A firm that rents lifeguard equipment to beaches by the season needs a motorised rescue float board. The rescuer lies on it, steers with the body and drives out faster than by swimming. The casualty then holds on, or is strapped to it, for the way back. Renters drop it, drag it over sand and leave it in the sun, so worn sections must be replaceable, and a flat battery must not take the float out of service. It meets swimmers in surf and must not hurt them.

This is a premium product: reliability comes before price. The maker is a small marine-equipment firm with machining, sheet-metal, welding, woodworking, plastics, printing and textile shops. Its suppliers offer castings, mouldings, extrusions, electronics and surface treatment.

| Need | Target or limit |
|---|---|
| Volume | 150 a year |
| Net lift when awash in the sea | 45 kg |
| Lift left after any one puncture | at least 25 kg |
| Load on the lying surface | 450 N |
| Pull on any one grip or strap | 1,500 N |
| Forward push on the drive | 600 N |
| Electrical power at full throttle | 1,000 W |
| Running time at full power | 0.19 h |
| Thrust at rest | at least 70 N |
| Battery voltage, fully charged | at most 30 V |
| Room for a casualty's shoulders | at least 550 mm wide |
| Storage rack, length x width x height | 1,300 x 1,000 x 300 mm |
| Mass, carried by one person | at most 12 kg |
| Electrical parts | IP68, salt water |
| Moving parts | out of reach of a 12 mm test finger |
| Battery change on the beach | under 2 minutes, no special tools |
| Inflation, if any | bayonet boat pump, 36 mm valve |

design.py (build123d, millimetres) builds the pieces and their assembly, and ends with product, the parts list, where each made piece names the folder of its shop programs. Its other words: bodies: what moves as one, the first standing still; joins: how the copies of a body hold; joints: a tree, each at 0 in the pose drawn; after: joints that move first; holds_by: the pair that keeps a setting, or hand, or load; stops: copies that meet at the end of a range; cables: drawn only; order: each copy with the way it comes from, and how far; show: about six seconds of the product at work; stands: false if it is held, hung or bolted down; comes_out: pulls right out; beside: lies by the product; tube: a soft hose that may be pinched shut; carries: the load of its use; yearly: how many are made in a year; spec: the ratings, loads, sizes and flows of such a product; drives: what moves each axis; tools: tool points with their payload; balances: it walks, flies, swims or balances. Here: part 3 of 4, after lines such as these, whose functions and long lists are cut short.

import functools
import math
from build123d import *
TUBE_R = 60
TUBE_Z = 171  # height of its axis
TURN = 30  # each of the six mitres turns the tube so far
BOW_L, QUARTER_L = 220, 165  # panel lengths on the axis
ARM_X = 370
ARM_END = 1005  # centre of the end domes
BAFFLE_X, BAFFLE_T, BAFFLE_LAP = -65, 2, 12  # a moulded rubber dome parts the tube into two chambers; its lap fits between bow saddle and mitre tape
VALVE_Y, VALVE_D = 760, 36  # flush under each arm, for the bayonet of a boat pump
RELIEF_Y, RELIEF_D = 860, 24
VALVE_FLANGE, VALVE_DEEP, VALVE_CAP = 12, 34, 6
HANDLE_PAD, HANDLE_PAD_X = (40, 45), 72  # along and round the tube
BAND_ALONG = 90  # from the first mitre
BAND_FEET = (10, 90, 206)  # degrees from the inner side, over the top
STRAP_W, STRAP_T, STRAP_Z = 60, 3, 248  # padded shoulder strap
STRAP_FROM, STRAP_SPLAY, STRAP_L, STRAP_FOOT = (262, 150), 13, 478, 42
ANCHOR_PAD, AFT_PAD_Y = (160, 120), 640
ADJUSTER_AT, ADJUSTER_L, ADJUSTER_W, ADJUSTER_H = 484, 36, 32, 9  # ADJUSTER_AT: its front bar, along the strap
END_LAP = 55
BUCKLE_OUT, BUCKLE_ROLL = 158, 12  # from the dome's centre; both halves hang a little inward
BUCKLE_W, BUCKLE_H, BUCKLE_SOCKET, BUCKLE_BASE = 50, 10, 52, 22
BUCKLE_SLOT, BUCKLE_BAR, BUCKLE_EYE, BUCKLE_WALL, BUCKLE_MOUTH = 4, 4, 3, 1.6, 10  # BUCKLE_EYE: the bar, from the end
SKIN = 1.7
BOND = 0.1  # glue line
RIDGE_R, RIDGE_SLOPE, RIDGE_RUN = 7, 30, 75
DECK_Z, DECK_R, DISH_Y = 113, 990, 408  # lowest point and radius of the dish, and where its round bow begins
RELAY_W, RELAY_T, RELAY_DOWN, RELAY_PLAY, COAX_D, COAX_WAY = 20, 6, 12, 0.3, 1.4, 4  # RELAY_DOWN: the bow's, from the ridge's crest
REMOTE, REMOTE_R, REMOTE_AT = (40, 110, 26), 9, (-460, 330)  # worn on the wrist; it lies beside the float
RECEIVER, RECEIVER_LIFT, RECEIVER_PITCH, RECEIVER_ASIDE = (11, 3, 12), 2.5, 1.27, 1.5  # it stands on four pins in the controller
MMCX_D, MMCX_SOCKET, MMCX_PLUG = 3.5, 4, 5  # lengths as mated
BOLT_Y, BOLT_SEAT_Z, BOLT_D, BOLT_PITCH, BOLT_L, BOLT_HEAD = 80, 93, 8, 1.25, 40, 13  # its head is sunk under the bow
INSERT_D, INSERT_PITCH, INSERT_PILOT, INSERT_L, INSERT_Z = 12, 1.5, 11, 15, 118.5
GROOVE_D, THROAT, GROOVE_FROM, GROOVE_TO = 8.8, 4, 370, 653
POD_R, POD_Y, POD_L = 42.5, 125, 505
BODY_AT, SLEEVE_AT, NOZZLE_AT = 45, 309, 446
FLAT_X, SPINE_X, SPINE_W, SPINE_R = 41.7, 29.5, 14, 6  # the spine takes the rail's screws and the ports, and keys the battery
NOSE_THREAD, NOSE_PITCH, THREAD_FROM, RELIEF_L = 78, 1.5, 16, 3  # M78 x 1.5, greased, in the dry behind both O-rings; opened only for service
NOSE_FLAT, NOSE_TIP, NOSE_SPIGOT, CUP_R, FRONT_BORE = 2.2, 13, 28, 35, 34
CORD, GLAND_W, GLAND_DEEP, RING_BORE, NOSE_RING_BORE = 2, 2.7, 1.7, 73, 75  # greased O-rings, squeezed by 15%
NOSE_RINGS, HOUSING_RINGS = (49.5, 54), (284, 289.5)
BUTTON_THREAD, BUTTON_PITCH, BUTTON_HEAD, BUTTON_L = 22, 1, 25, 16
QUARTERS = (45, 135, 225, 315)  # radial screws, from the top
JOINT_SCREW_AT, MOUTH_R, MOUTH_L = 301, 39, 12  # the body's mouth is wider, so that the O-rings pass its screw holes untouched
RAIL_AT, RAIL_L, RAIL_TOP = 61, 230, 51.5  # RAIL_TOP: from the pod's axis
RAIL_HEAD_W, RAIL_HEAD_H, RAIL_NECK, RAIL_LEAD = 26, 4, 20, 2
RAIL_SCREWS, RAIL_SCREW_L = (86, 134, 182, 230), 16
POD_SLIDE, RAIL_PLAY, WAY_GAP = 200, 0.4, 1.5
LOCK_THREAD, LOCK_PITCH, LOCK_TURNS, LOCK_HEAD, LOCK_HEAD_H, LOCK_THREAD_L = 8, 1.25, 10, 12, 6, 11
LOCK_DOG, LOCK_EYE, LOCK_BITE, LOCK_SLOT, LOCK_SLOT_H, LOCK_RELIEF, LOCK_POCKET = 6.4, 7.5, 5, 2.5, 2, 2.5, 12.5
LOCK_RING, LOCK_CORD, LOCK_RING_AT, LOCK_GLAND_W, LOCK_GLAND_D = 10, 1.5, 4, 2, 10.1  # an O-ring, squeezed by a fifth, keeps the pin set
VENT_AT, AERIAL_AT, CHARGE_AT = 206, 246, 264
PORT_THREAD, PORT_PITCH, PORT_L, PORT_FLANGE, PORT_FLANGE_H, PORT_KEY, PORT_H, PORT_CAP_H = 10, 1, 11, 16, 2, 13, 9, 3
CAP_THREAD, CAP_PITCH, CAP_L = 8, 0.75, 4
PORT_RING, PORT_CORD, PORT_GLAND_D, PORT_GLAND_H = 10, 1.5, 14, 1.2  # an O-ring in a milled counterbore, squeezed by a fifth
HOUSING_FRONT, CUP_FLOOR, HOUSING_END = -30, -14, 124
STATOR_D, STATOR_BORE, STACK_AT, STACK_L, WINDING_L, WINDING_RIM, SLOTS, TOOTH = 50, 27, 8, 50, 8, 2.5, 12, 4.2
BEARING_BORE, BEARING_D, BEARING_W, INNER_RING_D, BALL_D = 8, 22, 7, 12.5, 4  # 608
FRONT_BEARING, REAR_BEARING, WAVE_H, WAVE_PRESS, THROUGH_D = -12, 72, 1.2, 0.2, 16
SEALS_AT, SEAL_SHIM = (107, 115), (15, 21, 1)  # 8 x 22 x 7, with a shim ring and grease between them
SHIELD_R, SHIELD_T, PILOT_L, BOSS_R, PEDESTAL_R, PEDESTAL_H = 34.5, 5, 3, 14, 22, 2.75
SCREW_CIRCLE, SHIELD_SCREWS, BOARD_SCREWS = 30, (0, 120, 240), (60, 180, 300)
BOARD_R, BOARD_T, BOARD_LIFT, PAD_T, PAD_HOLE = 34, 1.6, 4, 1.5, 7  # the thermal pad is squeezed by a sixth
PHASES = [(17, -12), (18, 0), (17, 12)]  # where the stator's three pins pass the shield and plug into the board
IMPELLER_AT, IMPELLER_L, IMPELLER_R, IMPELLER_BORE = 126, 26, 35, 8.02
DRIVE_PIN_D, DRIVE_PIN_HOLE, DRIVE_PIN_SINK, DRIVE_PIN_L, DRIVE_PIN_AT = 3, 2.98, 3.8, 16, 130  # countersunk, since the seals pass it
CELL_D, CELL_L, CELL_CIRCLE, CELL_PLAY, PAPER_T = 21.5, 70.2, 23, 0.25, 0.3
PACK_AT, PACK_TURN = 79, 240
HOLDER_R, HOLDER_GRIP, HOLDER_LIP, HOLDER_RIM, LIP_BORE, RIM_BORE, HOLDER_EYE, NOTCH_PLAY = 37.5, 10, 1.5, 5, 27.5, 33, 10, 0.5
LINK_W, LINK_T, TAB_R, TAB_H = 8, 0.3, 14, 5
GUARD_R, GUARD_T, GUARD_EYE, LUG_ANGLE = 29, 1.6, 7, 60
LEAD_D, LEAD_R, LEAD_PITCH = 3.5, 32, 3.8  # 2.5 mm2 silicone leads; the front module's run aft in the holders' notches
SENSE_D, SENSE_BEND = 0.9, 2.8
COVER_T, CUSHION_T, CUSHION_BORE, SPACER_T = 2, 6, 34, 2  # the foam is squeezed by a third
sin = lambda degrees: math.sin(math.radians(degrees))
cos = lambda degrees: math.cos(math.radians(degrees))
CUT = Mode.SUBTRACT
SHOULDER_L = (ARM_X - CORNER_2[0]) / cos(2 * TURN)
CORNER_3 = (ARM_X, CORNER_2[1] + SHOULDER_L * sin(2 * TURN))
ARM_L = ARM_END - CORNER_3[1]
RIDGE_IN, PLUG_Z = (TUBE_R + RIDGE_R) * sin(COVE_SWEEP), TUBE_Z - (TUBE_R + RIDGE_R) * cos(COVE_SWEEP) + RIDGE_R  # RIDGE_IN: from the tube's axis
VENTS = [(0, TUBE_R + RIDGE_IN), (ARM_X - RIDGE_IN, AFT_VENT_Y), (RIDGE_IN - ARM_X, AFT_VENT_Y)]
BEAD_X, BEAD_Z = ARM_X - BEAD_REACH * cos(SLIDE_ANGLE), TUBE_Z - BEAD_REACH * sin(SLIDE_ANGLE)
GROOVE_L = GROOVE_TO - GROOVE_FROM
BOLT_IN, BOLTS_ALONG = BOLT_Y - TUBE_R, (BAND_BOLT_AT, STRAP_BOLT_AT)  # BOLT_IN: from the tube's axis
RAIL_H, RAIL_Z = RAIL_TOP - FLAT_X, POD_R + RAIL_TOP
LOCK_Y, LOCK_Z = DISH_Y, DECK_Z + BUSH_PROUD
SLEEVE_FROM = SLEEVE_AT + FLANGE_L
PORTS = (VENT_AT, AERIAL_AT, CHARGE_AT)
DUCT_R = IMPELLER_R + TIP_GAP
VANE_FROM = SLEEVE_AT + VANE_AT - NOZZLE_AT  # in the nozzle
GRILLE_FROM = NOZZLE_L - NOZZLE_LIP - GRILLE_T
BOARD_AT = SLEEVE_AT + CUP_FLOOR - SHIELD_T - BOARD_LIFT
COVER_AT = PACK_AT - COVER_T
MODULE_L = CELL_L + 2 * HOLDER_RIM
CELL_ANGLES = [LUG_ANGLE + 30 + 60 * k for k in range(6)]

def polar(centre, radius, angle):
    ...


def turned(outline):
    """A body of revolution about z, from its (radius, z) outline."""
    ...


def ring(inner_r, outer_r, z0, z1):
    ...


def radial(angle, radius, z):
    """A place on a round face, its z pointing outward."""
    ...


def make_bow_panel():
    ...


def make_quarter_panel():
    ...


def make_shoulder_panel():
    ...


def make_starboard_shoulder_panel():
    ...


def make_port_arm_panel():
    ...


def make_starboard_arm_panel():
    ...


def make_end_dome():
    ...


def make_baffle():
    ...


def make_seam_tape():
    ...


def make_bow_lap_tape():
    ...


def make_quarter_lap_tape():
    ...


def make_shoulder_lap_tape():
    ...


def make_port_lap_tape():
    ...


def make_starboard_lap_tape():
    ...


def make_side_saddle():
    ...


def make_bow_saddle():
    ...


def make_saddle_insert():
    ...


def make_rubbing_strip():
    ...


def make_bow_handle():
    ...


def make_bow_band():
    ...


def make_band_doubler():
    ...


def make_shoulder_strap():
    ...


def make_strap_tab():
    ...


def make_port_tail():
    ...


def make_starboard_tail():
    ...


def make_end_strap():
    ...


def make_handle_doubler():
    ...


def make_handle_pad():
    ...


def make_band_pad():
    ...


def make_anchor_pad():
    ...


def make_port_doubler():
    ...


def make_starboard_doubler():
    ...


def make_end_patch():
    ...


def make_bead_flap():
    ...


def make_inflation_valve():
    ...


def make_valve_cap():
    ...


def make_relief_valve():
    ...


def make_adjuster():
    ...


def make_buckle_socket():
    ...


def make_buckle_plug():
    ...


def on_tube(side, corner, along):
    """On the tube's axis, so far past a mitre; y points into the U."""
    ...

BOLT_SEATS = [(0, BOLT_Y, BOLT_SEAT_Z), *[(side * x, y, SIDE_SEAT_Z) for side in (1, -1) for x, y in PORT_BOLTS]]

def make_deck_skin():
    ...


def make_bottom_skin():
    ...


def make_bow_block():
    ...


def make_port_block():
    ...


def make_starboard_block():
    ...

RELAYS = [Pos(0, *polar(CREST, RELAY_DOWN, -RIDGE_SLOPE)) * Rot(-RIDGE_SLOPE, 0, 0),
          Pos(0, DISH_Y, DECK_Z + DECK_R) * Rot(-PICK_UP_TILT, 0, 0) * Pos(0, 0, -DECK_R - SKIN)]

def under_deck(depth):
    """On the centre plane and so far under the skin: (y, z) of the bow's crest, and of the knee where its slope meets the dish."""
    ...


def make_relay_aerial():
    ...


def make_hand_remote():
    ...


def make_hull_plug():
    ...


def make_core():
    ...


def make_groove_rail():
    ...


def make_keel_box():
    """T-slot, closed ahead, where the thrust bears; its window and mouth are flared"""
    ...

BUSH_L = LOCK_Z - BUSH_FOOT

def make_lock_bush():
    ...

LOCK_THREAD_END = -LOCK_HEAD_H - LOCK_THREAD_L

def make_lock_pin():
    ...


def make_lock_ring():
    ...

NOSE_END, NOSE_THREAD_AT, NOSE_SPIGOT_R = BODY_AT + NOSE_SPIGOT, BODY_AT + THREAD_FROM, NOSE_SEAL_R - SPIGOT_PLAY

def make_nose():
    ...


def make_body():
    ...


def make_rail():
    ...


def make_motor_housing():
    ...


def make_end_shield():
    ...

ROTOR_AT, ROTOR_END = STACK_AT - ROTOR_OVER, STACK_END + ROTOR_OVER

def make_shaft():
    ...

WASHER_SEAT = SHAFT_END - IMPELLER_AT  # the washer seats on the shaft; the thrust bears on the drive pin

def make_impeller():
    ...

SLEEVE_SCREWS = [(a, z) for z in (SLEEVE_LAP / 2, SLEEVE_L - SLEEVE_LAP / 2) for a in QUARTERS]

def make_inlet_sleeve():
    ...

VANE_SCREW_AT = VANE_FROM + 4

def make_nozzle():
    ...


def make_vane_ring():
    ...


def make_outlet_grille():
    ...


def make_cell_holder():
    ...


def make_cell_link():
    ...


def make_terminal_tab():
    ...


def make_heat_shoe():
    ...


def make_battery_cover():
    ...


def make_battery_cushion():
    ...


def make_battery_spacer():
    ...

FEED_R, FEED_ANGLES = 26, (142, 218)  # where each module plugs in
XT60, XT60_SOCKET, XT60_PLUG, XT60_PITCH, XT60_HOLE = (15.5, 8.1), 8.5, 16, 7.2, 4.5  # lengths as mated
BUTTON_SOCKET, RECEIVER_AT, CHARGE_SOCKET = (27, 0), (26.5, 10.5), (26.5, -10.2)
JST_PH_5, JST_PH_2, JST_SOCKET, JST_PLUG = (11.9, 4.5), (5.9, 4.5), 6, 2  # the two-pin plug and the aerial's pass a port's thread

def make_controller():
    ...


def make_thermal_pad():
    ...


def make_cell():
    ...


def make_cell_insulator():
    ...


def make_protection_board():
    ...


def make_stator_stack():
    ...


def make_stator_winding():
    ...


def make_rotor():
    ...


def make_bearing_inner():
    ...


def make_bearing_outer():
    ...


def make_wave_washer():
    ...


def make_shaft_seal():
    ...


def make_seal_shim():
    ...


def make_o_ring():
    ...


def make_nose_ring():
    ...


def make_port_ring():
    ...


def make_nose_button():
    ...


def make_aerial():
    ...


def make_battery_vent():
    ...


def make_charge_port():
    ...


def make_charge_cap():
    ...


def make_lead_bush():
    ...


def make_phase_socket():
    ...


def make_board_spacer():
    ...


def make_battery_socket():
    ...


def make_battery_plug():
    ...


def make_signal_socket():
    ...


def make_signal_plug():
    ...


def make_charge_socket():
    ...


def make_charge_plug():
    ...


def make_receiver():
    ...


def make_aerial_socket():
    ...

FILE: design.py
def make_aerial_plug():
    return turned([(0, 0), (MMCX_D / 2, 0), (MMCX_D / 2, MMCX_PLUG / 2), (COAX_D, MMCX_PLUG / 2), (COAX_D, MMCX_PLUG), (0, MMCX_PLUG)])


def make_drive_pin():
    r = DRIVE_PIN_D / 2
    return turned([(0, 0), (r - 0.3, 0), (r, 0.3), (r, DRIVE_PIN_L - 0.3), (r - 0.3, DRIVE_PIN_L), (0, DRIVE_PIN_L)])


def make_impeller_washer():
    return ring(2.15, 6, 0, 1)


def screw(d, length, head, key):
    """head: its (radius, z) outline from the shank upward; key: the hexagon socket."""
    top = head[-1][1]
    with BuildPart() as part:
        add(turned([(0, -length), (0.39 * d, -length), (d / 2, 0.11 * d - length), *head, (0, top)]))
        with BuildSketch(Plane.XY.offset(top)):
            RegularPolygon(key / 2, 6, major_radius=False)
        extrude(amount=-0.35 * d, mode=CUT)
    return part.part


def countersunk_screw(d, length):
    return screw(d, length, [(d / 2, -0.62 * d), (1.12 * d, 0)], {3: 2, 4: 2.5}[d])


def button_screw(d, length):
    return screw(d, length, [(d / 2, 0), (0.95 * d, 0), (0.95 * d, 0.08 * d), (0.42 * d, 0.55 * d, -d)], {3: 2, 4: 2.5}[d])


def make_rail_screw():
    return countersunk_screw(4, RAIL_SCREW_L)


def make_joint_screw():
    return countersunk_screw(4, 10)


def make_shield_screw():
    return countersunk_screw(3, 12)


def make_sleeve_screw():
    return countersunk_screw(3, 8)


def make_nozzle_screw():
    return countersunk_screw(3, 6)


def make_board_screw():
    return button_screw(3, 10)


def make_impeller_screw():
    return button_screw(4, 8)


def make_vane_screw():
    return screw(3, 8, [(1.5, -0.3), (1.2, 0)], 1.5)


def make_bow_bolt():
    return screw(BOLT_D, BOLT_L, [(BOLT_D / 2, 0), (BOLT_HEAD / 2, 0), (BOLT_HEAD / 2, 0.9 * BOLT_D), (BOLT_HEAD / 2 - 0.7, BOLT_D)], 6)


# ================================================================ places
SIDES = (1, -1)  # port, starboard
UPRIGHT, AFT, FLIP = Rot(90, 0, 0), Rot(-90, 0, 0), Rot(180, 0, 0)
ACROSS = Plane.YZ.location
POD = Plane((0, POD_Y, POD_R), x_dir=(0, 0, 1), z_dir=(0, 1, 0)).location
RAIL = Pos(0, POD_Y + RAIL_AT, RAIL_Z) * Rot(0, 0, 90)
BOW = Pos(0, TUBE_R, TUBE_Z)
SADDLES = [BOW, *[on_tube(side, corner, along) for side in SIDES for corner, along in enumerate(BOLTS_ALONG)]]
BOARD = POD * Pos(0, 0, BOARD_AT) * FLIP


def on_arm(side, y):
    return on_tube(side, 2, y - CORNER_3[1])


def mitre(side, corner):
    return on_tube(side, corner, 0) * Rot(0, 0, -side * TURN / 2)


def strap(side, along=0):
    return Pos(side * STRAP_FROM[0], STRAP_FROM[1], STRAP_Z) * Rot(0, 0, 90 - side * STRAP_SPLAY) * Pos(along, 0, 0) * UPRIGHT


def arm_end(side):
    return Pos(side * ARM_X, ARM_END, TUBE_Z) * Rot(0, side * BUCKLE_ROLL, 0) * Rot(0, 0, 90)


def slide(side):
    return Plane((side * BEAD_X, GROOVE_FROM + GROOVE_L / 2, BEAD_Z), x_dir=(side, 0, 0), z_dir=(0, -side, 0)).location


def pod(z):
    return POD * Pos(0, 0, z)


def drive(z):
    return pod(SLEEVE_AT + z)


def module(m, angle=0, radius=0, z=0):
    """In a battery module, from the front ends of its cells."""
    return pod(PACK_AT + m * MODULE_L + HOLDER_RIM + z) * Rot(0, 0, m * PACK_TURN + angle) * Pos(radius, 0, 0)


def cell_place(m, k):
    return module(m, CELL_ANGLES[k], CELL_CIRCLE, CELL_L * (k % 2)) * Rot(180 * (k % 2), 0, 0)


def pair_place(m, along=0):
    """Along a module's XT60 pair, from the board."""
    return BOARD * Rot(0, 0, FEED_ANGLES[m]) * Pos(FEED_R, 0, BOARD_T + along) * Rot(0, 0, 90)


def on_board(at):
    return BOARD * Pos(*at, BOARD_T) * Rot(0, 0, 90)


def port_place(z, height=0):
    return POD * radial(0, FLAT_X + height, z)


SIGNAL_SOCKETS = [on_board(BUTTON_SOCKET), pod(NOSE_FLAT + BUTTON_L)]
PLUGGED = Pos(0, 0, JST_SOCKET)
AERIAL_SOCKET = on_board(RECEIVER_AT) * Pos(0, 0, RECEIVER_LIFT + RECEIVER[2])
LINK_R = CELL_CIRCLE * cos(30)
LINKS = [(CELL_ANGLES[k] + 30, CELL_L if k % 2 else -LINK_T) for k in range(5)]

if __name__ == "__main__":
    quarter_panel, end_dome, seam_tape = make_quarter_panel(), make_end_dome(), make_seam_tape()
    bow_bolt, side_saddle, saddle_insert = make_bow_bolt(), make_side_saddle(), make_saddle_insert()
    handle_pad, band_pad, anchor_pad, end_patch = make_handle_pad(), make_band_pad(), make_anchor_pad(), make_end_patch()
    bow_band, shoulder_strap, strap_tab, adjuster, end_strap = make_bow_band(), make_shoulder_strap(), make_strap_tab(), make_adjuster(), make_end_strap()

    inflation_valve, valve_cap, relief_valve = make_inflation_valve(), make_valve_cap(), make_relief_valve()
    bead_flap, groove_rail, nose_ring, port_ring = make_bead_flap(), make_groove_rail(), make_nose_ring(), make_port_ring()
    pod_ring, shaft_seal, inner_ring, outer_ring, lead_bush = make_o_ring(), make_shaft_seal(), make_bearing_inner(), make_bearing_outer(), make_lead_bush()
    cell, holder, link, terminal_tab, guard = make_cell(), make_cell_holder(), make_cell_link(), make_terminal_tab(), make_protection_board()
    battery_socket, battery_plug, signal_socket, signal_plug = make_battery_socket(), make_battery_plug(), make_signal_socket(), make_signal_plug()
    rail_screw, joint_screw, sleeve_screw, shield_screw = make_rail_screw(), make_joint_screw(), make_sleeve_screw(), make_shield_screw()
    board_screw, board_spacer, insulator, heat_shoe = make_board_screw(), make_board_spacer(), make_cell_insulator(), make_heat_shoe()
    nozzle_screw, phase_socket, hull_plug, relay_aerial = make_nozzle_screw(), make_phase_socket(), make_hull_plug(), make_relay_aerial()
    quarter_lap_tape, shoulder_lap_tape, band_doubler = make_quarter_lap_tape(), make_shoulder_lap_tape(), make_band_doubler()
    assembly = Compound(children=[
        make_bottom_skin(),  # Bottom skin-1
        make_deck_skin(),  # Deck skin-1
        make_core(),  # Core-1
        make_keel_box(),  # Keel box-1
        Pos(0, LOCK_Y, LOCK_Z) * make_lock_bush(),  # Lock bush-1
        Pos(0, LOCK_Y, LOCK_Z) * make_lock_pin(),  # Lock pin-1
        Pos(0, LOCK_Y, LOCK_Z - LOCK_RING_AT) * make_lock_ring(),  # Lock ring-1
        *[Pos(x, y, PLUG_Z + BOND) * hull_plug for x, y in VENTS],  # Hull plug
        *[place * relay_aerial for place in RELAYS],  # Relay aerial
        Pos(*REMOTE_AT) * make_hand_remote(),  # Hand remote-1
        make_bow_block(),  # Bow block-1
        make_port_block(),  # Port block-1
        make_starboard_block(),  # Starboard block-1
        *[Pos(*seat) * FLIP * bow_bolt for seat in BOLT_SEATS],  # Bow bolt
        *[slide(side) * groove_rail for side in SIDES],  # Groove rail
        BOW * make_bow_panel(),  # Bow panel-1
        *[on_tube(side, 0, QUARTER_L / 2) * quarter_panel for side in SIDES],  # Quarter panel
        on_tube(1, 1, SHOULDER_L / 2) * make_shoulder_panel(),  # Shoulder panel-1
        on_tube(-1, 1, SHOULDER_L / 2) * make_starboard_shoulder_panel(),  # Starboard shoulder panel-1
        on_tube(1, 2, ARM_L / 2) * make_port_arm_panel(),  # Port arm panel-1
        on_tube(-1, 2, ARM_L / 2) * make_starboard_arm_panel(),  # Starboard arm panel-1
        *[Pos(side * ARM_X, ARM_END, TUBE_Z) * AFT * end_dome for side in SIDES],  # End dome
        BOW * Pos(BAFFLE_X, 0, 0) * Rot(0, -90, 0) * make_baffle(),  # Baffle-1
        BOW * make_bow_saddle(),  # Bow saddle-1
        *[place * side_saddle for place in SADDLES[1:]],  # Side saddle
        *[Pos(x, y, INSERT_Z) * saddle_insert for x, y, _ in BOLT_SEATS],  # Saddle insert
        *[mitre(side, corner) * seam_tape for side in SIDES for corner in range(3)],  # Seam tape
        BOW * make_bow_lap_tape(),  # Bow lap tape-1
        *[on_tube(side, 0, QUARTER_L / 2) * quarter_lap_tape for side in SIDES],  # Quarter lap tape
        *[on_tube(side, 1, SHOULDER_L / 2) * shoulder_lap_tape for side in SIDES],  # Shoulder lap tape
        on_tube(1, 2, ARM_L / 2) * make_port_lap_tape(),  # Port lap tape-1
        on_tube(-1, 2, ARM_L / 2) * make_starboard_lap_tape(),  # Starboard lap tape-1
        Pos(0, 0, TUBE_Z) * make_rubbing_strip(),  # Rubbing strip-1
        *[on_arm(side, VALVE_Y) * FLIP * inflation_valve for side in SIDES],  # Inflation valve
        *[on_arm(side, VALVE_Y) * FLIP * Pos(0, 0, TUBE_R - VALVE_CAP - 3) * valve_cap for side in SIDES],  # Valve cap
        *[on_arm(side, RELIEF_Y) * FLIP * relief_valve for side in SIDES],  # Relief valve
        *[slide(side) * bead_flap for side in SIDES],  # Bead flap
        BOW * make_handle_doubler(),  # Handle doubler-1
        *[BOW * Pos(side * HANDLE_PAD_X, 0, 0) * handle_pad for side in SIDES],  # Handle pad
        BOW * UPRIGHT * make_bow_handle(),  # Bow handle-1
        *[on_tube(side, 0, BAND_ALONG) * ACROSS * band_doubler for side in SIDES],  # Band doubler
        *[on_tube(side, 0, BAND_ALONG) * Rot(foot - 90, 0, 0) * band_pad for side in SIDES for foot in BAND_FEET],  # Band pad
        *[on_tube(side, 0, BAND_ALONG) * ACROSS * bow_band for side in SIDES],  # Bow band
        mitre(1, 1) * make_port_doubler(),  # Port doubler-1
        mitre(-1, 1) * make_starboard_doubler(),  # Starboard doubler-1
        *[on_arm(side, AFT_PAD_Y) * anchor_pad for side in SIDES],  # Anchor pad
        *[strap(side) * shoulder_strap for side in SIDES],  # Shoulder strap
        *[strap(side, ADJUSTER_AT) * strap_tab for side in SIDES],  # Strap tab
        *[strap(side, ADJUSTER_AT) * adjuster for side in SIDES],  # Adjuster
        strap(1, ADJUSTER_AT) * make_port_tail(),  # Port tail-1
        strap(-1, ADJUSTER_AT) * make_starboard_tail(),  # Starboard tail-1
        *[Pos(side * ARM_X, ARM_END, TUBE_Z) * AFT * end_patch for side in SIDES],  # End patch
        *[arm_end(side) * UPRIGHT * end_strap for side in SIDES],  # End strap
        arm_end(1) * Pos(BUCKLE_OUT, 0, BUCKLE_EYE - BUCKLE_SOCKET) * Rot(0, 90, 0) * make_buckle_socket(),  # Buckle socket-1
        arm_end(-1) * Pos(BUCKLE_OUT, 0, BUCKLE_EYE - BUCKLE_BASE) * Rot(0, -90, 0) * make_buckle_plug(),  # Buckle plug-1
        pod(BODY_AT) * make_body(),  # Body-1
        pod(0) * make_nose(),  # Nose-1
        pod(NOSE_FLAT) * make_nose_button(),  # Nose button-1
        *[pod(z) * nose_ring for z in NOSE_RINGS],  # Nose ring
        *[pod(z) * pod_ring for z in HOUSING_RINGS],  # O-ring
        RAIL * make_rail(),  # Pod rail-1
        *[RAIL * Pos(z - RAIL_AT, 0, 0) * rail_screw for z in RAIL_SCREWS],  # Rail screw
        port_place(VENT_AT) * make_battery_vent(),  # Battery vent-1
        port_place(AERIAL_AT) * make_aerial(),  # Aerial-1
        port_place(CHARGE_AT) * make_charge_port(),  # Charge port-1
        port_place(CHARGE_AT, PORT_H - PORT_CAP_H) * make_charge_cap(),  # Charge cap-1
        *[port_place(z, -PORT_GLAND_H / 2) * port_ring for z in PORTS],  # Port ring
        drive(0) * make_motor_housing(),  # Motor housing-1
        *[POD * radial(a, POD_R, JOINT_SCREW_AT) * joint_screw for a in QUARTERS],  # Joint screw
        drive(STACK_AT) * make_stator_stack(),  # Stator stack-1
        drive(STACK_AT) * make_stator_winding(),  # Stator winding-1
        drive(ROTOR_AT) * make_rotor(),  # Rotor-1
        drive(0) * make_shaft(),  # Shaft-1
        *[drive(z) * inner_ring for z in (FRONT_BEARING, REAR_BEARING)],  # Bearing inner ring
        *[drive(z) * outer_ring for z in (FRONT_BEARING, REAR_BEARING)],  # Bearing outer ring
        drive(REAR_BEARING + BEARING_W) * make_wave_washer(),  # Wave washer-1
        *[drive(z) * shaft_seal for z in SEALS_AT],  # Shaft seal
        drive(SEALS_AT[0] + BEARING_W) * make_seal_shim(),  # Seal shim-1
        drive(CUP_FLOOR) * make_end_shield(),  # End shield-1
        *[drive(CUP_FLOOR + PILOT_L) * Pos(*at) * lead_bush for at in PHASES],  # Lead bush
        *[drive(CUP_FLOOR - SHIELD_T) * Pos(*polar((0, 0), SCREW_CIRCLE, a)) * FLIP * shield_screw for a in SHIELD_SCREWS],  # Shield screw
        drive(CUP_FLOOR - SHIELD_T - PEDESTAL_H - PAD_T) * make_thermal_pad(),  # Thermal pad-1
        *[pod(BOARD_AT) * Pos(*polar((0, 0), SCREW_CIRCLE, a)) * board_spacer for a in BOARD_SCREWS],  # Board spacer
        BOARD * make_controller(),  # Controller-1
        *[BOARD * Pos(*polar((0, 0), SCREW_CIRCLE, a), BOARD_T) * board_screw for a in BOARD_SCREWS],  # Board screw
        *[place * signal_socket for place in SIGNAL_SOCKETS],  # Signal socket
        *[place * PLUGGED * signal_plug for place in SIGNAL_SOCKETS],  # Signal plug
        on_board(RECEIVER_AT) * make_receiver(),  # Receiver-1
        AERIAL_SOCKET * make_aerial_socket(),  # Aerial socket-1
        AERIAL_SOCKET * Pos(0, 0, MMCX_SOCKET) * make_aerial_plug(),  # Aerial plug-1
        on_board(CHARGE_SOCKET) * make_charge_socket(),  # Charge socket-1
        on_board(CHARGE_SOCKET) * PLUGGED * make_charge_plug(),  # Charge plug-1
        *[on_board(at) * phase_socket for at in PHASES],  # Phase socket
        drive(0) * radial(0, -DRIVE_PIN_L / 2, DRIVE_PIN_AT) * make_drive_pin(),  # Drive pin-1
        drive(IMPELLER_AT) * make_impeller(),  # Impeller-1
        drive(IMPELLER_AT + WASHER_SEAT) * make_impeller_washer(),  # Impeller washer-1
        drive(IMPELLER_AT + WASHER_SEAT + 1) * make_impeller_screw(),  # Impeller screw-1
        pod(SLEEVE_FROM) * make_inlet_sleeve(),  # Inlet sleeve-1
        *[pod(SLEEVE_FROM) * radial(a, POD_R, z) * sleeve_screw for a, z in SLEEVE_SCREWS[:4]],  # Sleeve screw
        *[pod(SLEEVE_FROM) * radial(a, POD_R, z) * nozzle_screw for a, z in SLEEVE_SCREWS[4:]],  # Nozzle screw
        pod(NOZZLE_AT) * make_nozzle(),  # Nozzle-1
        pod(NOZZLE_AT + VANE_FROM) * make_vane_ring(),  # Vane ring-1
        pod(NOZZLE_AT) * radial(0, DUCT_R + 6, VANE_SCREW_AT) * make_vane_screw(),  # Vane screw-1
        pod(NOZZLE_AT + GRILLE_FROM) * make_outlet_grille(),  # Outlet grille-1
        pod(PACK_AT + 2 * MODULE_L) * make_battery_spacer(),  # Battery spacer-1
        pod(PACK_AT) * FLIP * make_battery_cover(),  # Battery cover-1
        pod((NOSE_END + COVER_AT - CUSHION_T) / 2) * make_battery_cushion(),  # Battery cushion-1
        *[pair_place(m) * battery_plug for m in (0, 1)],  # Battery plug
        *[pair_place(m, XT60_PLUG) * battery_socket for m in (0, 1)],  # Battery socket
        *[cell_place(m, k) * cell for m in (0, 1) for k in range(6)],  # Cell
        *[cell_place(m, k) * Pos(0, 0, CELL_L - 0.5) * insulator for m in (0, 1) for k in range(6)],  # Cell insulator
        *[module(m, a, CELL_CIRCLE, CELL_L / 2) * heat_shoe for m in (0, 1) for a in CELL_ANGLES],  # Heat shoe
        *[place * holder for m in (0, 1) for place in (module(m), module(m, z=CELL_L) * FLIP)],  # Cell holder
        *[module(m, a, LINK_R, z) * Rot(0, 0, 90) * link for m in (0, 1) for a, z in LINKS],  # Cell link
        *[module(m, a, z=CELL_L) * UPRIGHT * terminal_tab for m in (0, 1) for a in CELL_ANGLES[::5]],  # Terminal tab
        *[module(m, z=CELL_L + HOLDER_LIP) * guard for m in (0, 1)],  # Protection board
    ])


# ================================================================ product
YELLOW, RED, BLACK, GREY, GUNMETAL = "#e6e628 plastic", "#d81e1e plastic", "#1c1c1c plastic", "#77787a plastic", "#303030 anodised aluminium"
UP, DOWN, AHEAD, ASTERN = [0, 0, 1], [0, 0, -1], [0, -1, 0], [0, 1, 0]
ARMS = ("Port arm panel-1", "Starboard arm panel-1")
SHOULDERS = ("Shoulder panel-1", "Starboard shoulder panel-1")
BLOCKS = ("Bow block-1", "Port block-1", "Starboard block-1")
BOLTS = ("bow bolt", "port band bolt", "port strap bolt", "starboard band bolt", "starboard strap bolt")
LAP_TAPE, LAP_TAPE_GRAMS = "CSM seam tape 40 x 0.5, {:.0f} off the roll, bedded in two-part CR sealant", 0.04  # grams a mm
RADIO = "radio set for electric surfboards, 2.4 GHz, two-way"
TAILS = ("Port tail-1", "Starboard tail-1")
BUCKLES = ("Buckle socket-1", "Buckle plug-1")
DOUBLERS = ("Port doubler-1", "Starboard doubler-1")
PORT_COPIES = ("Battery vent-1", "Aerial-1", "Charge port-1")
MOTOR = "frameless brushless motor 50 x 50, 22 V 1 kW, 1.5 N m at 5500 rpm, with three 3.6 mm pins"
TUBE_SLIDE, UNLOCKED = ARM_END - GROOVE_FROM + TUBE_R, 180 * LOCK_TURNS
BOLT_OUT = 360 * math.ceil((BOLT_L + 2 * BOLT_D) / BOLT_PITCH)
PORT_THREADS = [{"male": True, "d": PORT_THREAD, "pitch": PORT_PITCH, "from": [0, 0, -PORT_GLAND_H], "to": [0, 0, -PORT_L]}]


def made(name, material, finish, **more):
    return {name: {"folder": name.lower().replace(" ", "_"), "material": material, "finish": finish, **more}}


def bought(name, what, material, finish, grams, **more):
    return {name: {"bought": what, "material": material, "finish": finish, "grams": grams, **more}}


def standard(name, what, material="stainless steel 316"):
    return {name: {"bought": what, "material": material, "finish": "stainless steel"}}


def wire_pair(name, what):
    return {**bought(f"{name} socket", f"JST {what}", "nylon", "white plastic", 0.2), **bought(f"{name} plug", f"JST {what}", "nylon", "white plastic", 0.1)}


def thread(male, d, pitch, z0, z1):
    return {"male": male, "d": d, "pitch": pitch, "from": [0, 0, z0], "to": [0, 0, z1]}


def copies(name, count, first=1):
    return [f"{name}-{k}" for k in range(first, first + count)]


def put(names, way=None, travel=None, **more):
    return {"put": [names] if isinstance(names, str) else names, **({"from": way, "travel": travel} if way else {}), **more}


def way(place, direction=(0, 0, 1)):
    return [round(v, 5) for v in (place * Pos(*direction)).position - place.position]


def via(place, direction=(0, 0, 1)):
    return ["pod", [round(v, 2) for v in place.position], way(place, direction)]


def panels(s):
    return ["Bow panel-1", f"Quarter panel-{s + 1}", SHOULDERS[s], ARMS[s]]


def lap_tapes(s):
    return ["Bow lap tape-1", f"Quarter lap tape-{s + 1}", f"Shoulder lap tape-{s + 1}", ("Port lap tape-1", "Starboard lap tape-1")[s]]


def tape(s, corner):
    return f"Seam tape-{3 * s + corner + 1}"


def side_joins(s):
    n, arm, wrap = s + 1, ARMS[s], f"Band doubler-{s + 1}"
    glued = [(tape(s, corner), skin) for corner in range(3) for skin in panels(s)[corner:corner + 2]]
    glued += [(f"{name}-{n}", arm) for name in ("End dome", "Inflation valve", "Relief valve", "Bead flap")]
    glued += [*zip(lap_tapes(s)[1:], panels(s)[1:]), (f"End dome-{n}", lap_tapes(s)[-1]), (wrap, panels(s)[1])]
    glued += [("Rubbing strip-1", skin) for skin in (*panels(s)[1:], wrap)] + [(DOUBLERS[s], skin) for skin in (*panels(s)[1:3], wrap)]
    glued += [(f"Anchor pad-{n}", arm), (f"End patch-{n}", f"End dome-{n}"), (f"Groove rail-{n}", "Deck skin-1")]
    glued += zip(copies("Side saddle", 2, 2 * s + 1), panels(s)[1:3])
    sewn = [(piece, foot) for piece in (f"Bow band-{n}", wrap) for foot in copies("Band pad", 3, 3 * s + 1)]
    sewn += [("Bow handle-1", f"Handle pad-{n}"), (f"Handle pad-{n}", "Handle doubler-1"), (f"Shoulder strap-{n}", DOUBLERS[s]),
             (f"Strap tab-{n}", f"Shoulder strap-{n}")]
    sewn += [(TAILS[s], f"Anchor pad-{n}"), (f"End strap-{n}", f"End patch-{n}")]
    sewn += [(BUCKLES[s], f"End strap-{n}")]  # it hangs by its bar in a loop that is sewn shut
    wound = [(f"Adjuster-{n}", f"Strap tab-{n}")]  # in a sewn loop too; the tail is only threaded through it, and gripped when taut
    return [[*pair, how] for pairs, how in ((glued, "glue"), (sewn, "sew"), (wound, "tie")) for pair in pairs]


def module_joins(m):
    cells, guard = copies("Cell", 6, 6 * m + 1), f"Protection board-{m + 1}"
    joins = [[cell, holder, "glue"] for cell in cells for holder in copies("Cell holder", 2, 2 * m + 1)]
    joins += [[piece, cell, "glue"] for name in ("Cell insulator", "Heat shoe") for piece, cell in zip(copies(name, 6, 6 * m + 1), cells)]
    joins += [[link, cell, "weld"] for k, link in enumerate(copies("Cell link", 5, 5 * m + 1)) for cell in cells[k:k + 2]]
    for tab, cell in zip(copies("Terminal tab", 2, 2 * m + 1), cells[::5]):
        joins += [[tab, cell, "weld"], [tab, guard, "solder"]]
    return joins + [[guard, f"Cell holder-{2 * m + 2}", "glue"]]


def panel_groups(s):
    """Each panel is lapped, and its step filled and taped from the open ends, before it meets the next."""
    n, valves = s + 1, [put(f"{name} valve-{s + 1}", path=[[0, 0, 25], [0, 400, 0]]) for name in ("Inflation", "Relief")]
    saddle = lambda k: put(f"@saddle {k + 1}", path=[way(SADDLES[k], move) for move in ((0, -10, 20), (-SIDES[s] * QUARTER_L, 0, 0))])
    rows = (("quarter", [saddle(2 * s + 1)]), ("shoulder", [saddle(2 * s + 2)]), ("arm", [*valves, put(f"Valve cap-{n}", DOWN, 15)]))
    return [{"group": f"{name} {n}", "steps": [put(skin), put(lining, in_place="threaded"), *more]}
            for (name, more), skin, lining in zip(rows, panels(s)[1:], lap_tapes(s)[1:])]


def side_steps(s):
    n, side, steps = s + 1, SIDES[s], []
    for corner in range(3):
        before, after = ([side * cos(k * TURN), sin(k * TURN), 0] for k in (corner, corner + 1))
        steps += [put(tape(s, corner), before, 60), put(f"@{('quarter', 'shoulder', 'arm')[corner]} {n}", after, 60)]
    return steps + [put(f"End dome-{n}", ASTERN, END_LAP + 15), put(f"Bead flap-{n}", [-side, 0, -1], 30)]


def sewn_groups(s):
    """Webbing is sewn to its pads and doublers on the bench, and only these are glued to the tube."""
    n, feet = s + 1, zip(copies("Band pad", 3, 3 * s + 1), BAND_FEET)
    band = [put(f"Band doubler-{n}"), *[put(foot, way(on_tube(SIDES[s], 0, 0) * Rot(angle - 90, 0, 0)), 20) for foot, angle in feet],
            put(f"Bow band-{n}", in_place="wound")]
    shoulder = [put(f"Shoulder strap-{n}"), put(f"Adjuster-{n}", UP, 30), put(f"Strap tab-{n}", in_place="threaded"),
                put(TAILS[s], in_place="threaded"), put([DOUBLERS[s], f"Anchor pad-{n}"], DOWN, 20)]
    end = [put(BUCKLES[s]), put(f"End strap-{n}", in_place="threaded"), put(f"End patch-{n}", AHEAD, 20)]
    return [{"group": f"{name} {n}", "steps": steps} for name, steps in (("band", band), ("strap", shoulder), ("end", end))]


def strap_steps(n):
    return [put(f"@strap {n}", UP, 30), put(f"@end {n}", ASTERN, TUBE_R + 10)]


def cell_group(n):
    return {"group": f"cell {n}", "steps": [put(f"Cell-{n}"), put(f"Cell insulator-{n}", ASTERN if n % 2 else AHEAD, 10)]}


def module_steps(m):
    links = copies("Cell link", 5, 5 * m + 1)
    return [put(f"Cell holder-{2 * m + 1}"), *[put(f"@cell {6 * m + k + 1}", ASTERN, 20) for k in range(6)],
            put(f"Cell holder-{2 * m + 2}", ASTERN, 20), put(links[::2], AHEAD, 10),
            put(links[1::2] + copies("Terminal tab", 2, 2 * m + 1), ASTERN, 10), put(f"Protection board-{m + 1}", ASTERN, 10),
            *[put(shoe, way(module(m, a), (1, 0, 0)), 15) for shoe, a in zip(copies("Heat shoe", 6, 6 * m + 1), CELL_ANGLES)]]


def radial_screws(name):
    return [put(screw, [sin(a), 0, cos(a)], 15) for screw, a in zip(copies(name, 4), QUARTERS)]


# The leads that plug into the controller lie in loose loops inside the battery spacer, long enough to reach it at DRIVE_OUT. Each row is a lead's
# way, as points (up, to port, station) in the pod
POWER_LOOPS = {
    (0, 1): [(4, 29, 252), (-18, 22, 246), (-23, 2, 244), (-16, -19, 244), (9, -20, 252), (12, 4, 251), (-7, 6, 244), (-18, -9, 247)],
    (0, -1): [(4, 33, 260), (-21, 22, 256), (-25, -2, 248), (-16, -24, 246), (13, -23, 244), (15, 0, 246), (-1, 4, 245), (-13, -9, 245)],
    (1, 1): [(5, -33, 263), (-23, -24, 261), (-32, 3, 248), (-21, 26, 254), (7, 29, 256), (12, 9, 259), (-4, -1, 250), (-16, 12, 248)],
    (1, -1): [(1, -31, 255), (-18, -28, 249), (-29, -10, 245), (-15, 25, 252), (2, 23, 261), (8, 3, 262), (-8, -4, 249), (-19, 9, 249)],
}
CHARGE_LOOP = [(12, -6, 264), (-8, -19, 266), (-19, 5, 269), (7, 14, 275), (11, -6, 274), (-11, -7, 270), (-2, 8, 254), (14, 11, 264)]
AERIAL_LOOP = [(21, 15, 245), (16, 24, 259), (-3, 23, 263), (-18, 8, 259), (-15, -13, 260), (3, -22, 259), (18, -19, 249)]
CORD_WAY = [(6, -1, 251), (20, -5, 261)]
LOOP_STEP = 8


def looped(start, setting_off, points, end):
    """From one place through a row of points to another, which it meets going aft."""
    places = [start.position, *[(POD * Pos(*point)).position for point in points], end.position]
    curve = Edge.make_spline(places, tangents=[Vector(setting_off), Vector(ASTERN)], scale=False)
    steps = round(curve.length / LOOP_STEP)
    return [via(Pos(curve @ (k / steps)), curve % (k / steps)) for k in range(steps + 1)]


def power_lead(m, pole):
    """From a module's protection board, along its lane, and once round the battery spacer to its socket: some 200 lie behind the pack."""
    lane = Rot(0, 0, m * PACK_TURN + LUG_ANGLE) * Pos(LEAD_R, pole * LEAD_PITCH / 2, 0)
    *ahead, start = [pod(PACK_AT + (k + 1) * MODULE_L - HOLDER_RIM + HOLDER_LIP + GUARD_T) * lane for k in range(m, 2)]
    socket = pair_place(m, XT60_PLUG + XT60_SOCKET) * Pos(pole * XT60_PITCH / 2, 0, 0)
    return {"d": LEAD_D, "finish": "red rubber" if pole > 0 else "black rubber",
            "through": [*map(via, ahead), *looped(start, ASTERN, POWER_LOOPS[m, pole], socket)]}


def plug_end(socket):
    return socket * PLUGGED * Pos(0, 0, JST_PLUG)


def slack(place, radius, pitch, quarters):
    """A cable's way in coils up the z of place."""
    return [via(place * Rot(0, 0, 90 * k) * Pos(radius, 0, pitch * k / 4), (0, 1, pitch / (2 * math.pi * radius))) for k in range(quarters + 1)]


def sense_lead(m, angle, z):
    """Soldered to a link before the protection board goes on; then it is led through the board's eye and soldered to a pad on its open side."""
    eye, over = GUARD_EYE + 0.5, CELL_L + LINK_T + SENSE_D / 2 + SENSE_BEND
    level = over - SENSE_BEND if z > 0 else z - SENSE_D / 2
    bends = [(over, range(270, -1, -45))] if z > 0 else [(level + SENSE_BEND, range(270, 179, -45)), (over, range(180, -1, -45))]
    points = [((LINK_R - 2, level), 270)] + [(polar((eye, height), SENSE_BEND, a), a) for height, turn in bends for a in turn]
    return {"d": SENSE_D, "finish": "white rubber", "through": [via(module(m, angle, *at), (sin(a), 0, -cos(a))) for at, a in points]}


def relay_lead():
    """From the bow's aerial down the ridge's slope, and along the dish to its twin."""
    depth, reach = RELAY_T / 2, RELAY_W / 2
    knee, radius = under_deck(depth)[1], DECK_R + SKIN + depth
    knee_tilt = math.degrees(math.asin((DISH_Y - knee[0]) / radius))
    dish = Pos(0, DISH_Y, DECK_Z + DECK_R) * Rot(-knee_tilt + math.degrees(reach / radius), 0, 0) * Pos(0, 0, -radius)
    places = [RELAYS[0] * Pos(0, reach, -depth), Pos(0, *polar(knee, -reach, -RIDGE_SLOPE)) * Rot(-RIDGE_SLOPE, 0, 0),
              dish, RELAYS[1] * Pos(0, -reach, -depth)]
    return {"d": COAX_D, "finish": "black rubber", "through": [["hull", *via(place, ASTERN)[1:]] for place in places]}


ROTATING = ["Shaft-1", "Rotor-1", *copies("Bearing inner ring", 2), "Drive pin-1", "Impeller-1", "Impeller washer-1", "Impeller screw-1"]
ON_BOARD = ["Signal socket-1", "Receiver-1", "Charge socket-1", *copies("Battery plug", 2), *copies("Phase socket", 3)]
POD_COPIES = {"Body": 1, "Nose": 1, "Nose button": 1, "Nose ring": 2, "O-ring": 2, "Pod rail": 1, "Rail screw": 4, "Battery vent": 1, "Aerial": 1,
              "Charge port": 1, "Charge cap": 1, "Port ring": 3, "Motor housing": 1, "Joint screw": 4, "Stator stack": 1, "Stator winding": 1,
              "Lead bush": 3, "Bearing outer ring": 2, "Wave washer": 1, "Shaft seal": 2, "Seal shim": 1, "End shield": 1, "Shield screw": 3,
              "Thermal pad": 1, "Board spacer": 3, "Controller": 1, "Board screw": 3, "Phase socket": 3, "Battery socket": 2, "Battery plug": 2,
              "Signal socket": 2, "Signal plug": 2, "Aerial socket": 1, "Aerial plug": 1, "Charge socket": 1, "Charge plug": 1, "Inlet sleeve": 1,
              "Sleeve screw": 4, "Nozzle screw": 4, "Nozzle": 1, "Vane ring": 1, "Vane screw": 1, "Outlet grille": 1, "Battery spacer": 1,
              "Battery cover": 1, "Battery cushion": 1, "Cell": 12, "Cell insulator": 12, "Heat shoe": 12, "Cell holder": 4, "Cell link": 10,
              "Terminal tab": 4, "Protection board": 2, "Receiver": 1}
TUBE_COPIES = {"Bow panel": 1, "Quarter panel": 2, "Shoulder panel": 1, "Port arm panel": 1, "Starboard arm panel": 1, "End dome": 2, "Baffle": 1,
               "Bow saddle": 1, "Side saddle": 4, "Saddle insert": 5, "Seam tape": 6, "Rubbing strip": 1, "Inflation valve": 2, "Valve cap": 2, "Relief valve": 2,
               "Bead flap": 2, "Handle doubler": 1, "Handle pad": 2, "Bow handle": 1, "Band pad": 6, "Bow band": 2, "Port doubler": 1,
               "Starboard doubler": 1, "Anchor pad": 2, "Shoulder strap": 2, "Strap tab": 2, "Adjuster": 2, "Port tail": 1, "Starboard tail": 1,
               "End patch": 2, "End strap": 2, "Buckle socket": 1, "Buckle plug": 1, "Band doubler": 2, "Bow lap tape": 1, "Quarter lap tape": 2,
               "Shoulder lap tape": 2, "Port lap tape": 1, "Starboard lap tape": 1, "Starboard shoulder panel": 1}

product = {
    "name": "Motorised rescue float",
    "yearly": 150,
    "pieces": {
        **made("Bottom skin", "ASA", RED), **made("Deck skin", "ASA", RED), **made("Core", "foam", "#e8e2c8 plastic"),
        **bought("Hull plug", "blanking plug 6 x 6, head 9, ABS", "ABS", "#9c1616 plastic", 0.2),
        **made("Keel box", "PA12", BLACK), **made("Bow block", "PA12", BLACK), **made("Groove rail", "PVC", RED),
        **made("Port block", "PA12", RED), **made("Starboard block", "PA12", RED),
        **made("Lock bush", "phosphor bronze", "#d81e1e paint", threads=[thread(False, LOCK_THREAD, LOCK_PITCH, -LOCK_HEAD_H, -BUSH_L)]),
        **made("Lock pin", "stainless steel 316", "stainless steel",
               threads=[thread(True, LOCK_THREAD, LOCK_PITCH, -LOCK_HEAD_H - LOCK_RELIEF, LOCK_THREAD_END)]),
        **made("Bow panel", "fabric", YELLOW), **made("Quarter panel", "fabric", YELLOW), **made("Shoulder panel", "fabric", YELLOW),
        **made("Starboard shoulder panel", "fabric", YELLOW),
        **made("Port arm panel", "fabric", YELLOW), **made("Starboard arm panel", "fabric", YELLOW),
        **made("End dome", "fabric", YELLOW), **made("Baffle", "rubber CR", GREY),
        **bought("Seam tape", "CSM seam tape 40 x 0.5, cut on the bias, 400 off the roll", "fabric", YELLOW, 9),
        **{f"{name} lap tape": {"bought": LAP_TAPE.format(length), "material": "fabric", "finish": YELLOW, "grams": round(LAP_TAPE_GRAMS * length)}
           for name, length in (("Bow", BOW_L), ("Quarter", QUARTER_L), ("Shoulder", SHOULDER_L), ("Port", ARM_L), ("Starboard", ARM_L))},
        **made("Band doubler", "fabric", YELLOW),
        **made("Rubbing strip", "rubber CR", RED), **made("End patch", "fabric", YELLOW), **made("Bead flap", "PVC", YELLOW),
        **made("Bow saddle", "PA12", BLACK), **made("Side saddle", "PA12", BLACK),
        **bought("Saddle insert", "self-tapping threaded insert M8, outside M12 x 1.5 x 15, A4", "stainless steel 316", "stainless steel", 7,
                 threads=[thread(True, INSERT_D, -INSERT_PITCH, 0, INSERT_L), thread(False, BOLT_D, BOLT_PITCH, 0, INSERT_L)]),
        **made("Handle doubler", "fabric", YELLOW), **made("Port doubler", "fabric", YELLOW), **made("Starboard doubler", "fabric", YELLOW),
        **made("Handle pad", "fabric", BLACK), **made("Band pad", "fabric", "#2e2e30 plastic"), **made("Anchor pad", "fabric", YELLOW),
        **made("Bow handle", "fabric", BLACK), **made("Bow band", "fabric", BLACK), **made("Shoulder strap", "fabric", GREY),
        **made("Strap tab", "fabric", BLACK), **made("Port tail", "fabric", BLACK), **made("Starboard tail", "fabric", BLACK),
        **made("End strap", "fabric", BLACK),
        **bought("Inflation valve", "recessed boat valve 36 mm with glue flange and cap", "PVC", GREY, 36),
        **bought("Valve cap", "recessed boat valve 36 mm with glue flange and cap", "acetal (POM)", GREY, 6),
        **bought("Relief valve", "recessed relief valve 24 mm, 0.3 bar, with glue flange", "PVC", GREY, 15),

        **bought("Adjuster", "ladder lock 25 mm, 3 kN, stainless, blackened", "stainless steel 316", "blackened steel", 30),
        **bought("Buckle socket", "heavy side-release buckle 38 mm, socket half", "acetal (POM)", BLACK, 14),
        **bought("Buckle plug", "heavy side-release buckle 38 mm, plug half", "acetal (POM)", BLACK, 18),
        **made("Body", "aluminium 6063-T6", GUNMETAL, threads=[thread(False, NOSE_THREAD, NOSE_PITCH, THREAD_FROM, NOSE_SPIGOT)]),
        **made("Nose", "aluminium 6061-T6", GUNMETAL, threads=[thread(True, NOSE_THREAD, NOSE_PITCH, NOSE_THREAD_AT, NOSE_END)]),
        **made("Motor housing", "aluminium 6061-T6", GUNMETAL), **made("End shield", "aluminium 6061-T6", "aluminium"),
        **made("Shaft", "stainless steel 316", "stainless steel"), **made("Pod rail", "acetal (POM)", BLACK),
        **made("Impeller", "PA12", RED), **made("Vane ring", "PA12", BLACK), **made("Nozzle", "acetal (POM)", "#2a2a2a plastic"),
        **made("Inlet sleeve", "aluminium 5052-H32", "#c9cccf anodised aluminium"), **made("Outlet grille", "stainless steel 316", "stainless steel"),
        **made("Cell holder", "PA12", BLACK), **made("Battery spacer", "PA12", BLACK), **made("Battery cover", "PA12", BLACK),
        **made("Battery cushion", "foam", "black rubber"), **made("Heat shoe", "aluminium 6063-T6", "#c9cccf anodised aluminium"),
        **made("Cell link", "copper", "copper"), **made("Terminal tab", "copper", "copper"),
        **made("Controller", "FR4", "green"), **made("Thermal pad", "silicone", "#8fa3b8 plastic"),
        **bought("Cell", "lithium-ion cell 21700, 3.6 V 4.5 Ah, 45 A", "steel", "#2f8f4e plastic", 70),
        **bought("Cell insulator", "self-adhesive fish-paper ring for 21700 cells, 0.3 thick", "card", "#3f6b55 plastic", 0.1),
        **bought("Protection board", "6S lithium protection and balancing board, 30 A, with thermistor and 40 A fuse", "FR4", "#1d4f9a plastic", 12),
        **bought("Stator stack", MOTOR, "laminated silicon steel", "steel", 350),
        **bought("Stator winding", MOTOR, "copper, potted", "copper", 220),
        **bought("Rotor", MOTOR, "steel ring with neodymium magnets", "nickel", 160),
        **bought("Nose button", "sealed piezo push button M22, latching, 24 V 1 A, red and green ring light, IP68, with O-ring", "aluminium",
                 "#101010 paint", 18, threads=[thread(True, BUTTON_THREAD, BUTTON_PITCH, 0, BUTTON_L)]),
        **bought("Battery vent", "pressure relief valve M10 x 1, opens at 0.7 bar, bore 6, IP68", "acetal (POM)", BLACK, 3, threads=PORT_THREADS),
        **bought("Aerial", "button aerial 2.4 GHz for a metal wall, bulkhead thread M10 x 1, IP68, with coaxial lead", "acetal (POM)", BLACK, 5,
                 threads=PORT_THREADS),
        **bought("Relay aerial", "self-adhesive patch aerial 2.4 GHz, 20 x 20 x 6, potted, with coaxial lead", "ABS", BLACK, 6),
        **bought("Receiver", f"receiver module, 3.3 V 15 mA, serial throttle and telemetry, of a {RADIO}", "FR4", "#1d4f9a plastic", 1),
        **bought("Hand remote", f"hand remote with sprung trigger, display, vibrator, own cell and wrist strap, IP68, of a {RADIO}", "ABS", BLACK, 95),
        **bought("Aerial socket", "MMCX coaxial connector pair", "brass", "gold", 0.3),
        **bought("Aerial plug", "MMCX coaxial connector pair", "brass", "gold", 0.3),
        **bought("Charge port", "panel socket M10 x 1, 2 pins, 30 V 4 A, IP68, with lead", "nylon", BLACK, 4,
                 threads=[*PORT_THREADS, thread(False, CAP_THREAD, CAP_PITCH, PORT_H - PORT_CAP_H, 0)]),
        **bought("Charge cap", "screw cap M8 x 0.75 with seal, for the panel socket, IP68", "nylon", BLACK, 1,
                 threads=[thread(True, CAP_THREAD, CAP_PITCH, 0, -CAP_L)]),
        **bought("Battery socket", "XT60 connector pair, 60 A", "nylon", "#f2c200 plastic", 3.5),
        **bought("Battery plug", "XT60 connector pair, 60 A", "nylon", "#f2c200 plastic", 3.5),
        **bought("Phase socket", "lamella socket for a 3.6 mm pin, 70 A, soldered into the board", "copper", "silver", 1.2),
        **wire_pair("Signal", "PH connector pair, 5 pins, 2 A"), **wire_pair("Charge", "PH connector pair, 2 pins, 2 A"),
        **bought("Seal shim", "shim ring 15 x 21 x 1, stainless, DIN 988", "stainless steel 316", "stainless steel", 1.3),
        **bought("Shaft seal", "rotary shaft seal 8 x 22 x 7, type A, fkm, stainless spring", "rubber FKM", "black rubber", 5.1),
        **bought("Wave washer", "wave spring washer for bearing 608, 21.6 x 17.8 x 0.3, 30 N at 1.2 high", "spring steel", "bright steel", 0.3,
                 flexible=True),
        **bought("Lead bush", "flanged insulating bush 6 x 4 x 11, nylon", "nylon", "white plastic", 0.2),
        **bought("Board spacer", "round spacer M3 x 4, bore 3.2, outside 6, nylon", "nylon", "white plastic", 0.1),
        **bought("Impeller washer", "large washer ISO7093 M4, 12 x 1, A4", "stainless steel 316", "stainless steel", 0.8),
        **{name: {"bought": f"ORING {bore}x{cord}", "material": "rubber NBR", "finish": "black rubber"} for name, bore, cord in (
            ("O-ring", RING_BORE, CORD), ("Nose ring", NOSE_RING_BORE, CORD), ("Port ring", PORT_RING, PORT_CORD), ("Lock ring", LOCK_RING, LOCK_CORD))},
        **standard("Bearing inner ring", "BEARING 608", "stainless steel 420"),
        **standard("Bearing outer ring", "BEARING 608", "stainless steel 420"),
        **standard("Drive pin", f"ISO2338 {DRIVE_PIN_D}x{DRIVE_PIN_L}"),
        # All wetted metal of the pod is anodised aluminium but screws, shaft and grille. Wet screws are set in barium jointing paste, which keeps the
        # sea from the bare threads; dry ones and the impeller's take weak threadlocker, and only the impeller's is listed as a join
        **standard("Rail screw", f"ISO10642 M4x{RAIL_SCREW_L}"), **standard("Joint screw", "ISO10642 M4x10"),
        **standard("Shield screw", "ISO10642 M3x12"), **standard("Nozzle screw", "ISO10642 M3x6"),
        **standard("Sleeve screw", "ISO10642 M3x8"), **standard("Board screw", "ISO7380 M3x10"), **standard("Impeller screw", "ISO7380 M4x8"),
        **standard("Vane screw", "ISO4026 M3x8"), **standard("Bow bolt", f"ISO4762 M{BOLT_D}x{BOLT_L}"),
    },
    "bodies": {
        "hull": ["Bottom skin-1"],
        "tube": [copy for name, count in TUBE_COPIES.items() for copy in copies(name, count)],
        "pod": [copy for name, count in POD_COPIES.items() for copy in copies(name, count)],
        "impeller": ROTATING,
        "lock pin": ["Lock pin-1", "Lock ring-1"],
        **{name: [bolt] for name, bolt in zip(BOLTS, copies("Bow bolt", 5))},
    },
    "joins": [
        *[[name, "Bottom skin-1", "glue"] for name in ("Deck skin-1", "Core-1", "Keel box-1", *BLOCKS)],
        *[[name, "Deck skin-1", "glue"] for name in ("Core-1", *BLOCKS, "Lock bush-1", *copies("Relay aerial", 2))],
        *[[name, plug, "glue"] for name in ("Deck skin-1", "Core-1") for plug in copies("Hull plug", 3)],
        ["Lock bush-1", "Keel box-1", "glue"], ["Baffle-1", "Bow lap tape-1", "glue"], *side_joins(0), *side_joins(1),
        *[[name, "Bow panel-1", "glue"] for name in ("Baffle-1", "Bow saddle-1", "Rubbing strip-1", "Handle doubler-1", "Bow lap tape-1")],
        ["Stator stack-1", "Motor housing-1", "glue"], ["Rotor-1", "Shaft-1", "glue"], ["Drive pin-1", "Shaft-1", "press"],
        *[[name, "Shaft-1", "press"] for name in copies("Bearing inner ring", 2)],
        *[[name, "Motor housing-1", "press"] for name in copies("Shaft seal", 2)],
        *[[name, "End shield-1", "glue"] for name in copies("Lead bush", 3)],
        ["Bearing outer ring-1", "End shield-1", "press"], ["Thermal pad-1", "End shield-1", "glue"],
        *[[name, "Controller-1", "solder"] for name in ON_BOARD], ["Battery cushion-1", "Battery cover-1", "glue"],
        ["Signal socket-2", "Nose button-1", "glue"],  # it comes potted into the button
        ["Impeller screw-1", "Shaft-1", "glue"], ["Aerial socket-1", "Receiver-1", "solder"],
        *module_joins(0), *module_joins(1),
    ],
    "joints": [
        {"name": "lock pin", "type": "screw", "on": "hull", "moves": "lock pin", "at": [0, LOCK_Y, LOCK_Z], "axis": UP, "pitch": LOCK_PITCH,
         "range": [0, 360 * LOCK_TURNS], "comes_out": True,
         "holds_by": ["Lock ring-1", "Lock bush-1"]},
        # From the end of its slide the pod goes on down the ramps and comes out
        {"name": "pod slide", "type": "slide", "on": "hull", "moves": "pod", "at": [0, POD_Y + RAIL_AT + POD_SLIDE / 2, RAIL_Z - RAIL_HEAD_H / 2],
         "axis": ASTERN,
         "range": [0, POD_SLIDE], "after": {"lock pin": UNLOCKED}, "holds_by": ["Lock pin-1", "Pod rail-1"]},
        {"name": "impeller", "type": "hinge", "on": "pod", "moves": "impeller", "at": [0, POD_Y + SLEEVE_AT + STACK_AT, POD_R], "axis": ASTERN},
        {"name": "tube slide", "type": "slide", "on": "hull", "moves": "tube", "at": [BEAD_X, GROOVE_FROM + GROOVE_L / 2, BEAD_Z], "axis": AHEAD,
         "range": [0, TUBE_SLIDE],
         "comes_out": True, "after": dict.fromkeys(BOLTS, BOLT_OUT)},
        *[{"name": name, "type": "screw", "on": "tube", "moves": name, "at": [x, y, INSERT_Z], "axis": DOWN, "pitch": BOLT_PITCH,
           "range": [0, BOLT_OUT], "comes_out": True} for name, (x, y, _) in zip(BOLTS, BOLT_SEATS)],
    ],
    "stops": [
        {"joint": "pod slide", "at": 0, "between": ["Pod rail-1", "Keel box-1"]},
        {"joint": "pod slide", "at": POD_SLIDE, "between": ["Pod rail-1", "Bottom skin-1"]},
        {"joint": "tube slide", "at": 0, "between": ["Bow panel-1", "Deck skin-1"]},
        {"joint": "lock pin", "at": 0, "between": ["Lock pin-1", "Lock bush-1"]},
        *[{"joint": name, "at": 0, "between": [f"Bow bolt-{k + 1}", BLOCKS[(k + 1) // 2]]} for k, name in enumerate(BOLTS)],
    ],
    "drives": [{"joint": "impeller", "by": ["Stator stack-1", "Rotor-1"], "rated": 1.5, "peak": 1.7, "speed": 5500 * 6, "brake": False}],
    # Rated, as rescue boards are, by its lift when awash in the sea: 54.7 litres carry 56.1 kg; it weighs 10.1 kg with the core at CORE_DENSITY,
    # which leaves 46 kg (44.6 in fresh water). Two people who lie in the water weigh a third of that on it.
    "tools": [{"on": "Deck skin-1", "at": [0, DISH_Y, DECK_Z], "payload_kg": 45}],
    "balances": True,
    "beside": ["Hand remote-1"],
    "stands": False,  # the water holds it up; ashore it lies on its pod and one edge, at 15 degrees
    # Supply rails:
    #   21.6 V, 47 A rated and 54 A peak: two modules, each through its protection board, 40 A fuse, 2.5 mm2 leads and XT60 pair (27 A each) to the
    #     controller. The maker plugs them in at the same charge, and they stay in parallel for life.
    #   25.2 V, 2 A from a charger: through the charge port, a 3 A fuse and a diode, which keeps the port's pins dead, to both modules.
    #   12 V, 60 mA: from the battery through a 0.5 A fuse, the nose button and a regulator; it feeds the gate drivers, so the button cuts the drive.
    #   3.3 V, 50 mA: from 12 V, for microcontroller, current amplifier, receiver and the button's light.
    # Motor: three half bridges on the controller, into which the stator's pins plug; no brake and no encoder, it is commutated from its back voltage.
    #   A shunt and comparator end each pulse at 54 A, so that a fouled impeller slows the drive and trips neither protection board.
    # Cells: a soldered sense lead from each of the five links to the protection board, which carries the thermistor. At full power a cell makes
    #   7 W, which its shoe leads to the water-cooled body with a drop of 7 K. Gas from a failed cell leaves by the battery vent.
    # Button: a coiled five-core cord, which lets the nose turn and come off. Its light shows the charge ashore, in green, amber or red.
    # Command: the hand remote signals at 2.4 GHz through the air to the relay aerial in the bow's ridge, which stays above the water. A coaxial lead
    #   under the deck takes the signal to its twin over the keel box, and from there it crosses dry hull and 1.2 mm of water to the aerial in the
    #   rail, whose lead plugs into the receiver on the controller. The hull needs no power and no contact. Of 90 dB, 1 m of air takes 40 and the
    #   relay about 30. The drive stops when the trigger is let go or the signal is lost for half a second.
    # Warnings go back the same way: the remote shows the charge, and vibrates at 30% and 15% left, when the bridge runs hot, and when water
    #   bridges the leak pads at the foot of the controller.
    "cables": [
        *[power_lead(m, pole) for m in (0, 1) for pole in (1, -1)],
        *[sense_lead(m, angle, z) for m in (0, 1) for angle, z in LINKS],
        {"d": 3, "finish": "grey rubber", "through": [
            via(plug_end(SIGNAL_SOCKETS[1])), *slack(pod(POD_R), 10, 6, 12), via(pod(COVER_AT)),
            *looped(pod(PACK_AT + 2 * MODULE_L - HOLDER_RIM), ASTERN, CORD_WAY, plug_end(SIGNAL_SOCKETS[0]))]},
        {"d": 2, "finish": "grey rubber", "through": looped(port_place(CHARGE_AT, -PORT_L), DOWN, CHARGE_LOOP, plug_end(on_board(CHARGE_SOCKET)))},
        {"d": COAX_D, "finish": "black rubber",
         "through": looped(port_place(AERIAL_AT, -PORT_L), DOWN, AERIAL_LOOP, AERIAL_SOCKET * Pos(0, 0, MMCX_SOCKET + MMCX_PLUG))},
        relay_lead(),
    ],
    "order": [
        {"group": "deck", "steps": [put("Deck skin-1"), put(copies("Relay aerial", 2), DOWN, 80)]},
        put("Bottom skin-1"), put(list(BLOCKS), UP, 40), put("@deck", UP, 70), put("Core-1", in_place="poured"), put(copies("Hull plug", 3), UP, 15),
        put("Keel box-1", DOWN, 60), put("Lock bush-1", UP, 25), put(copies("Groove rail", 2), ASTERN, GROOVE_L + 10),
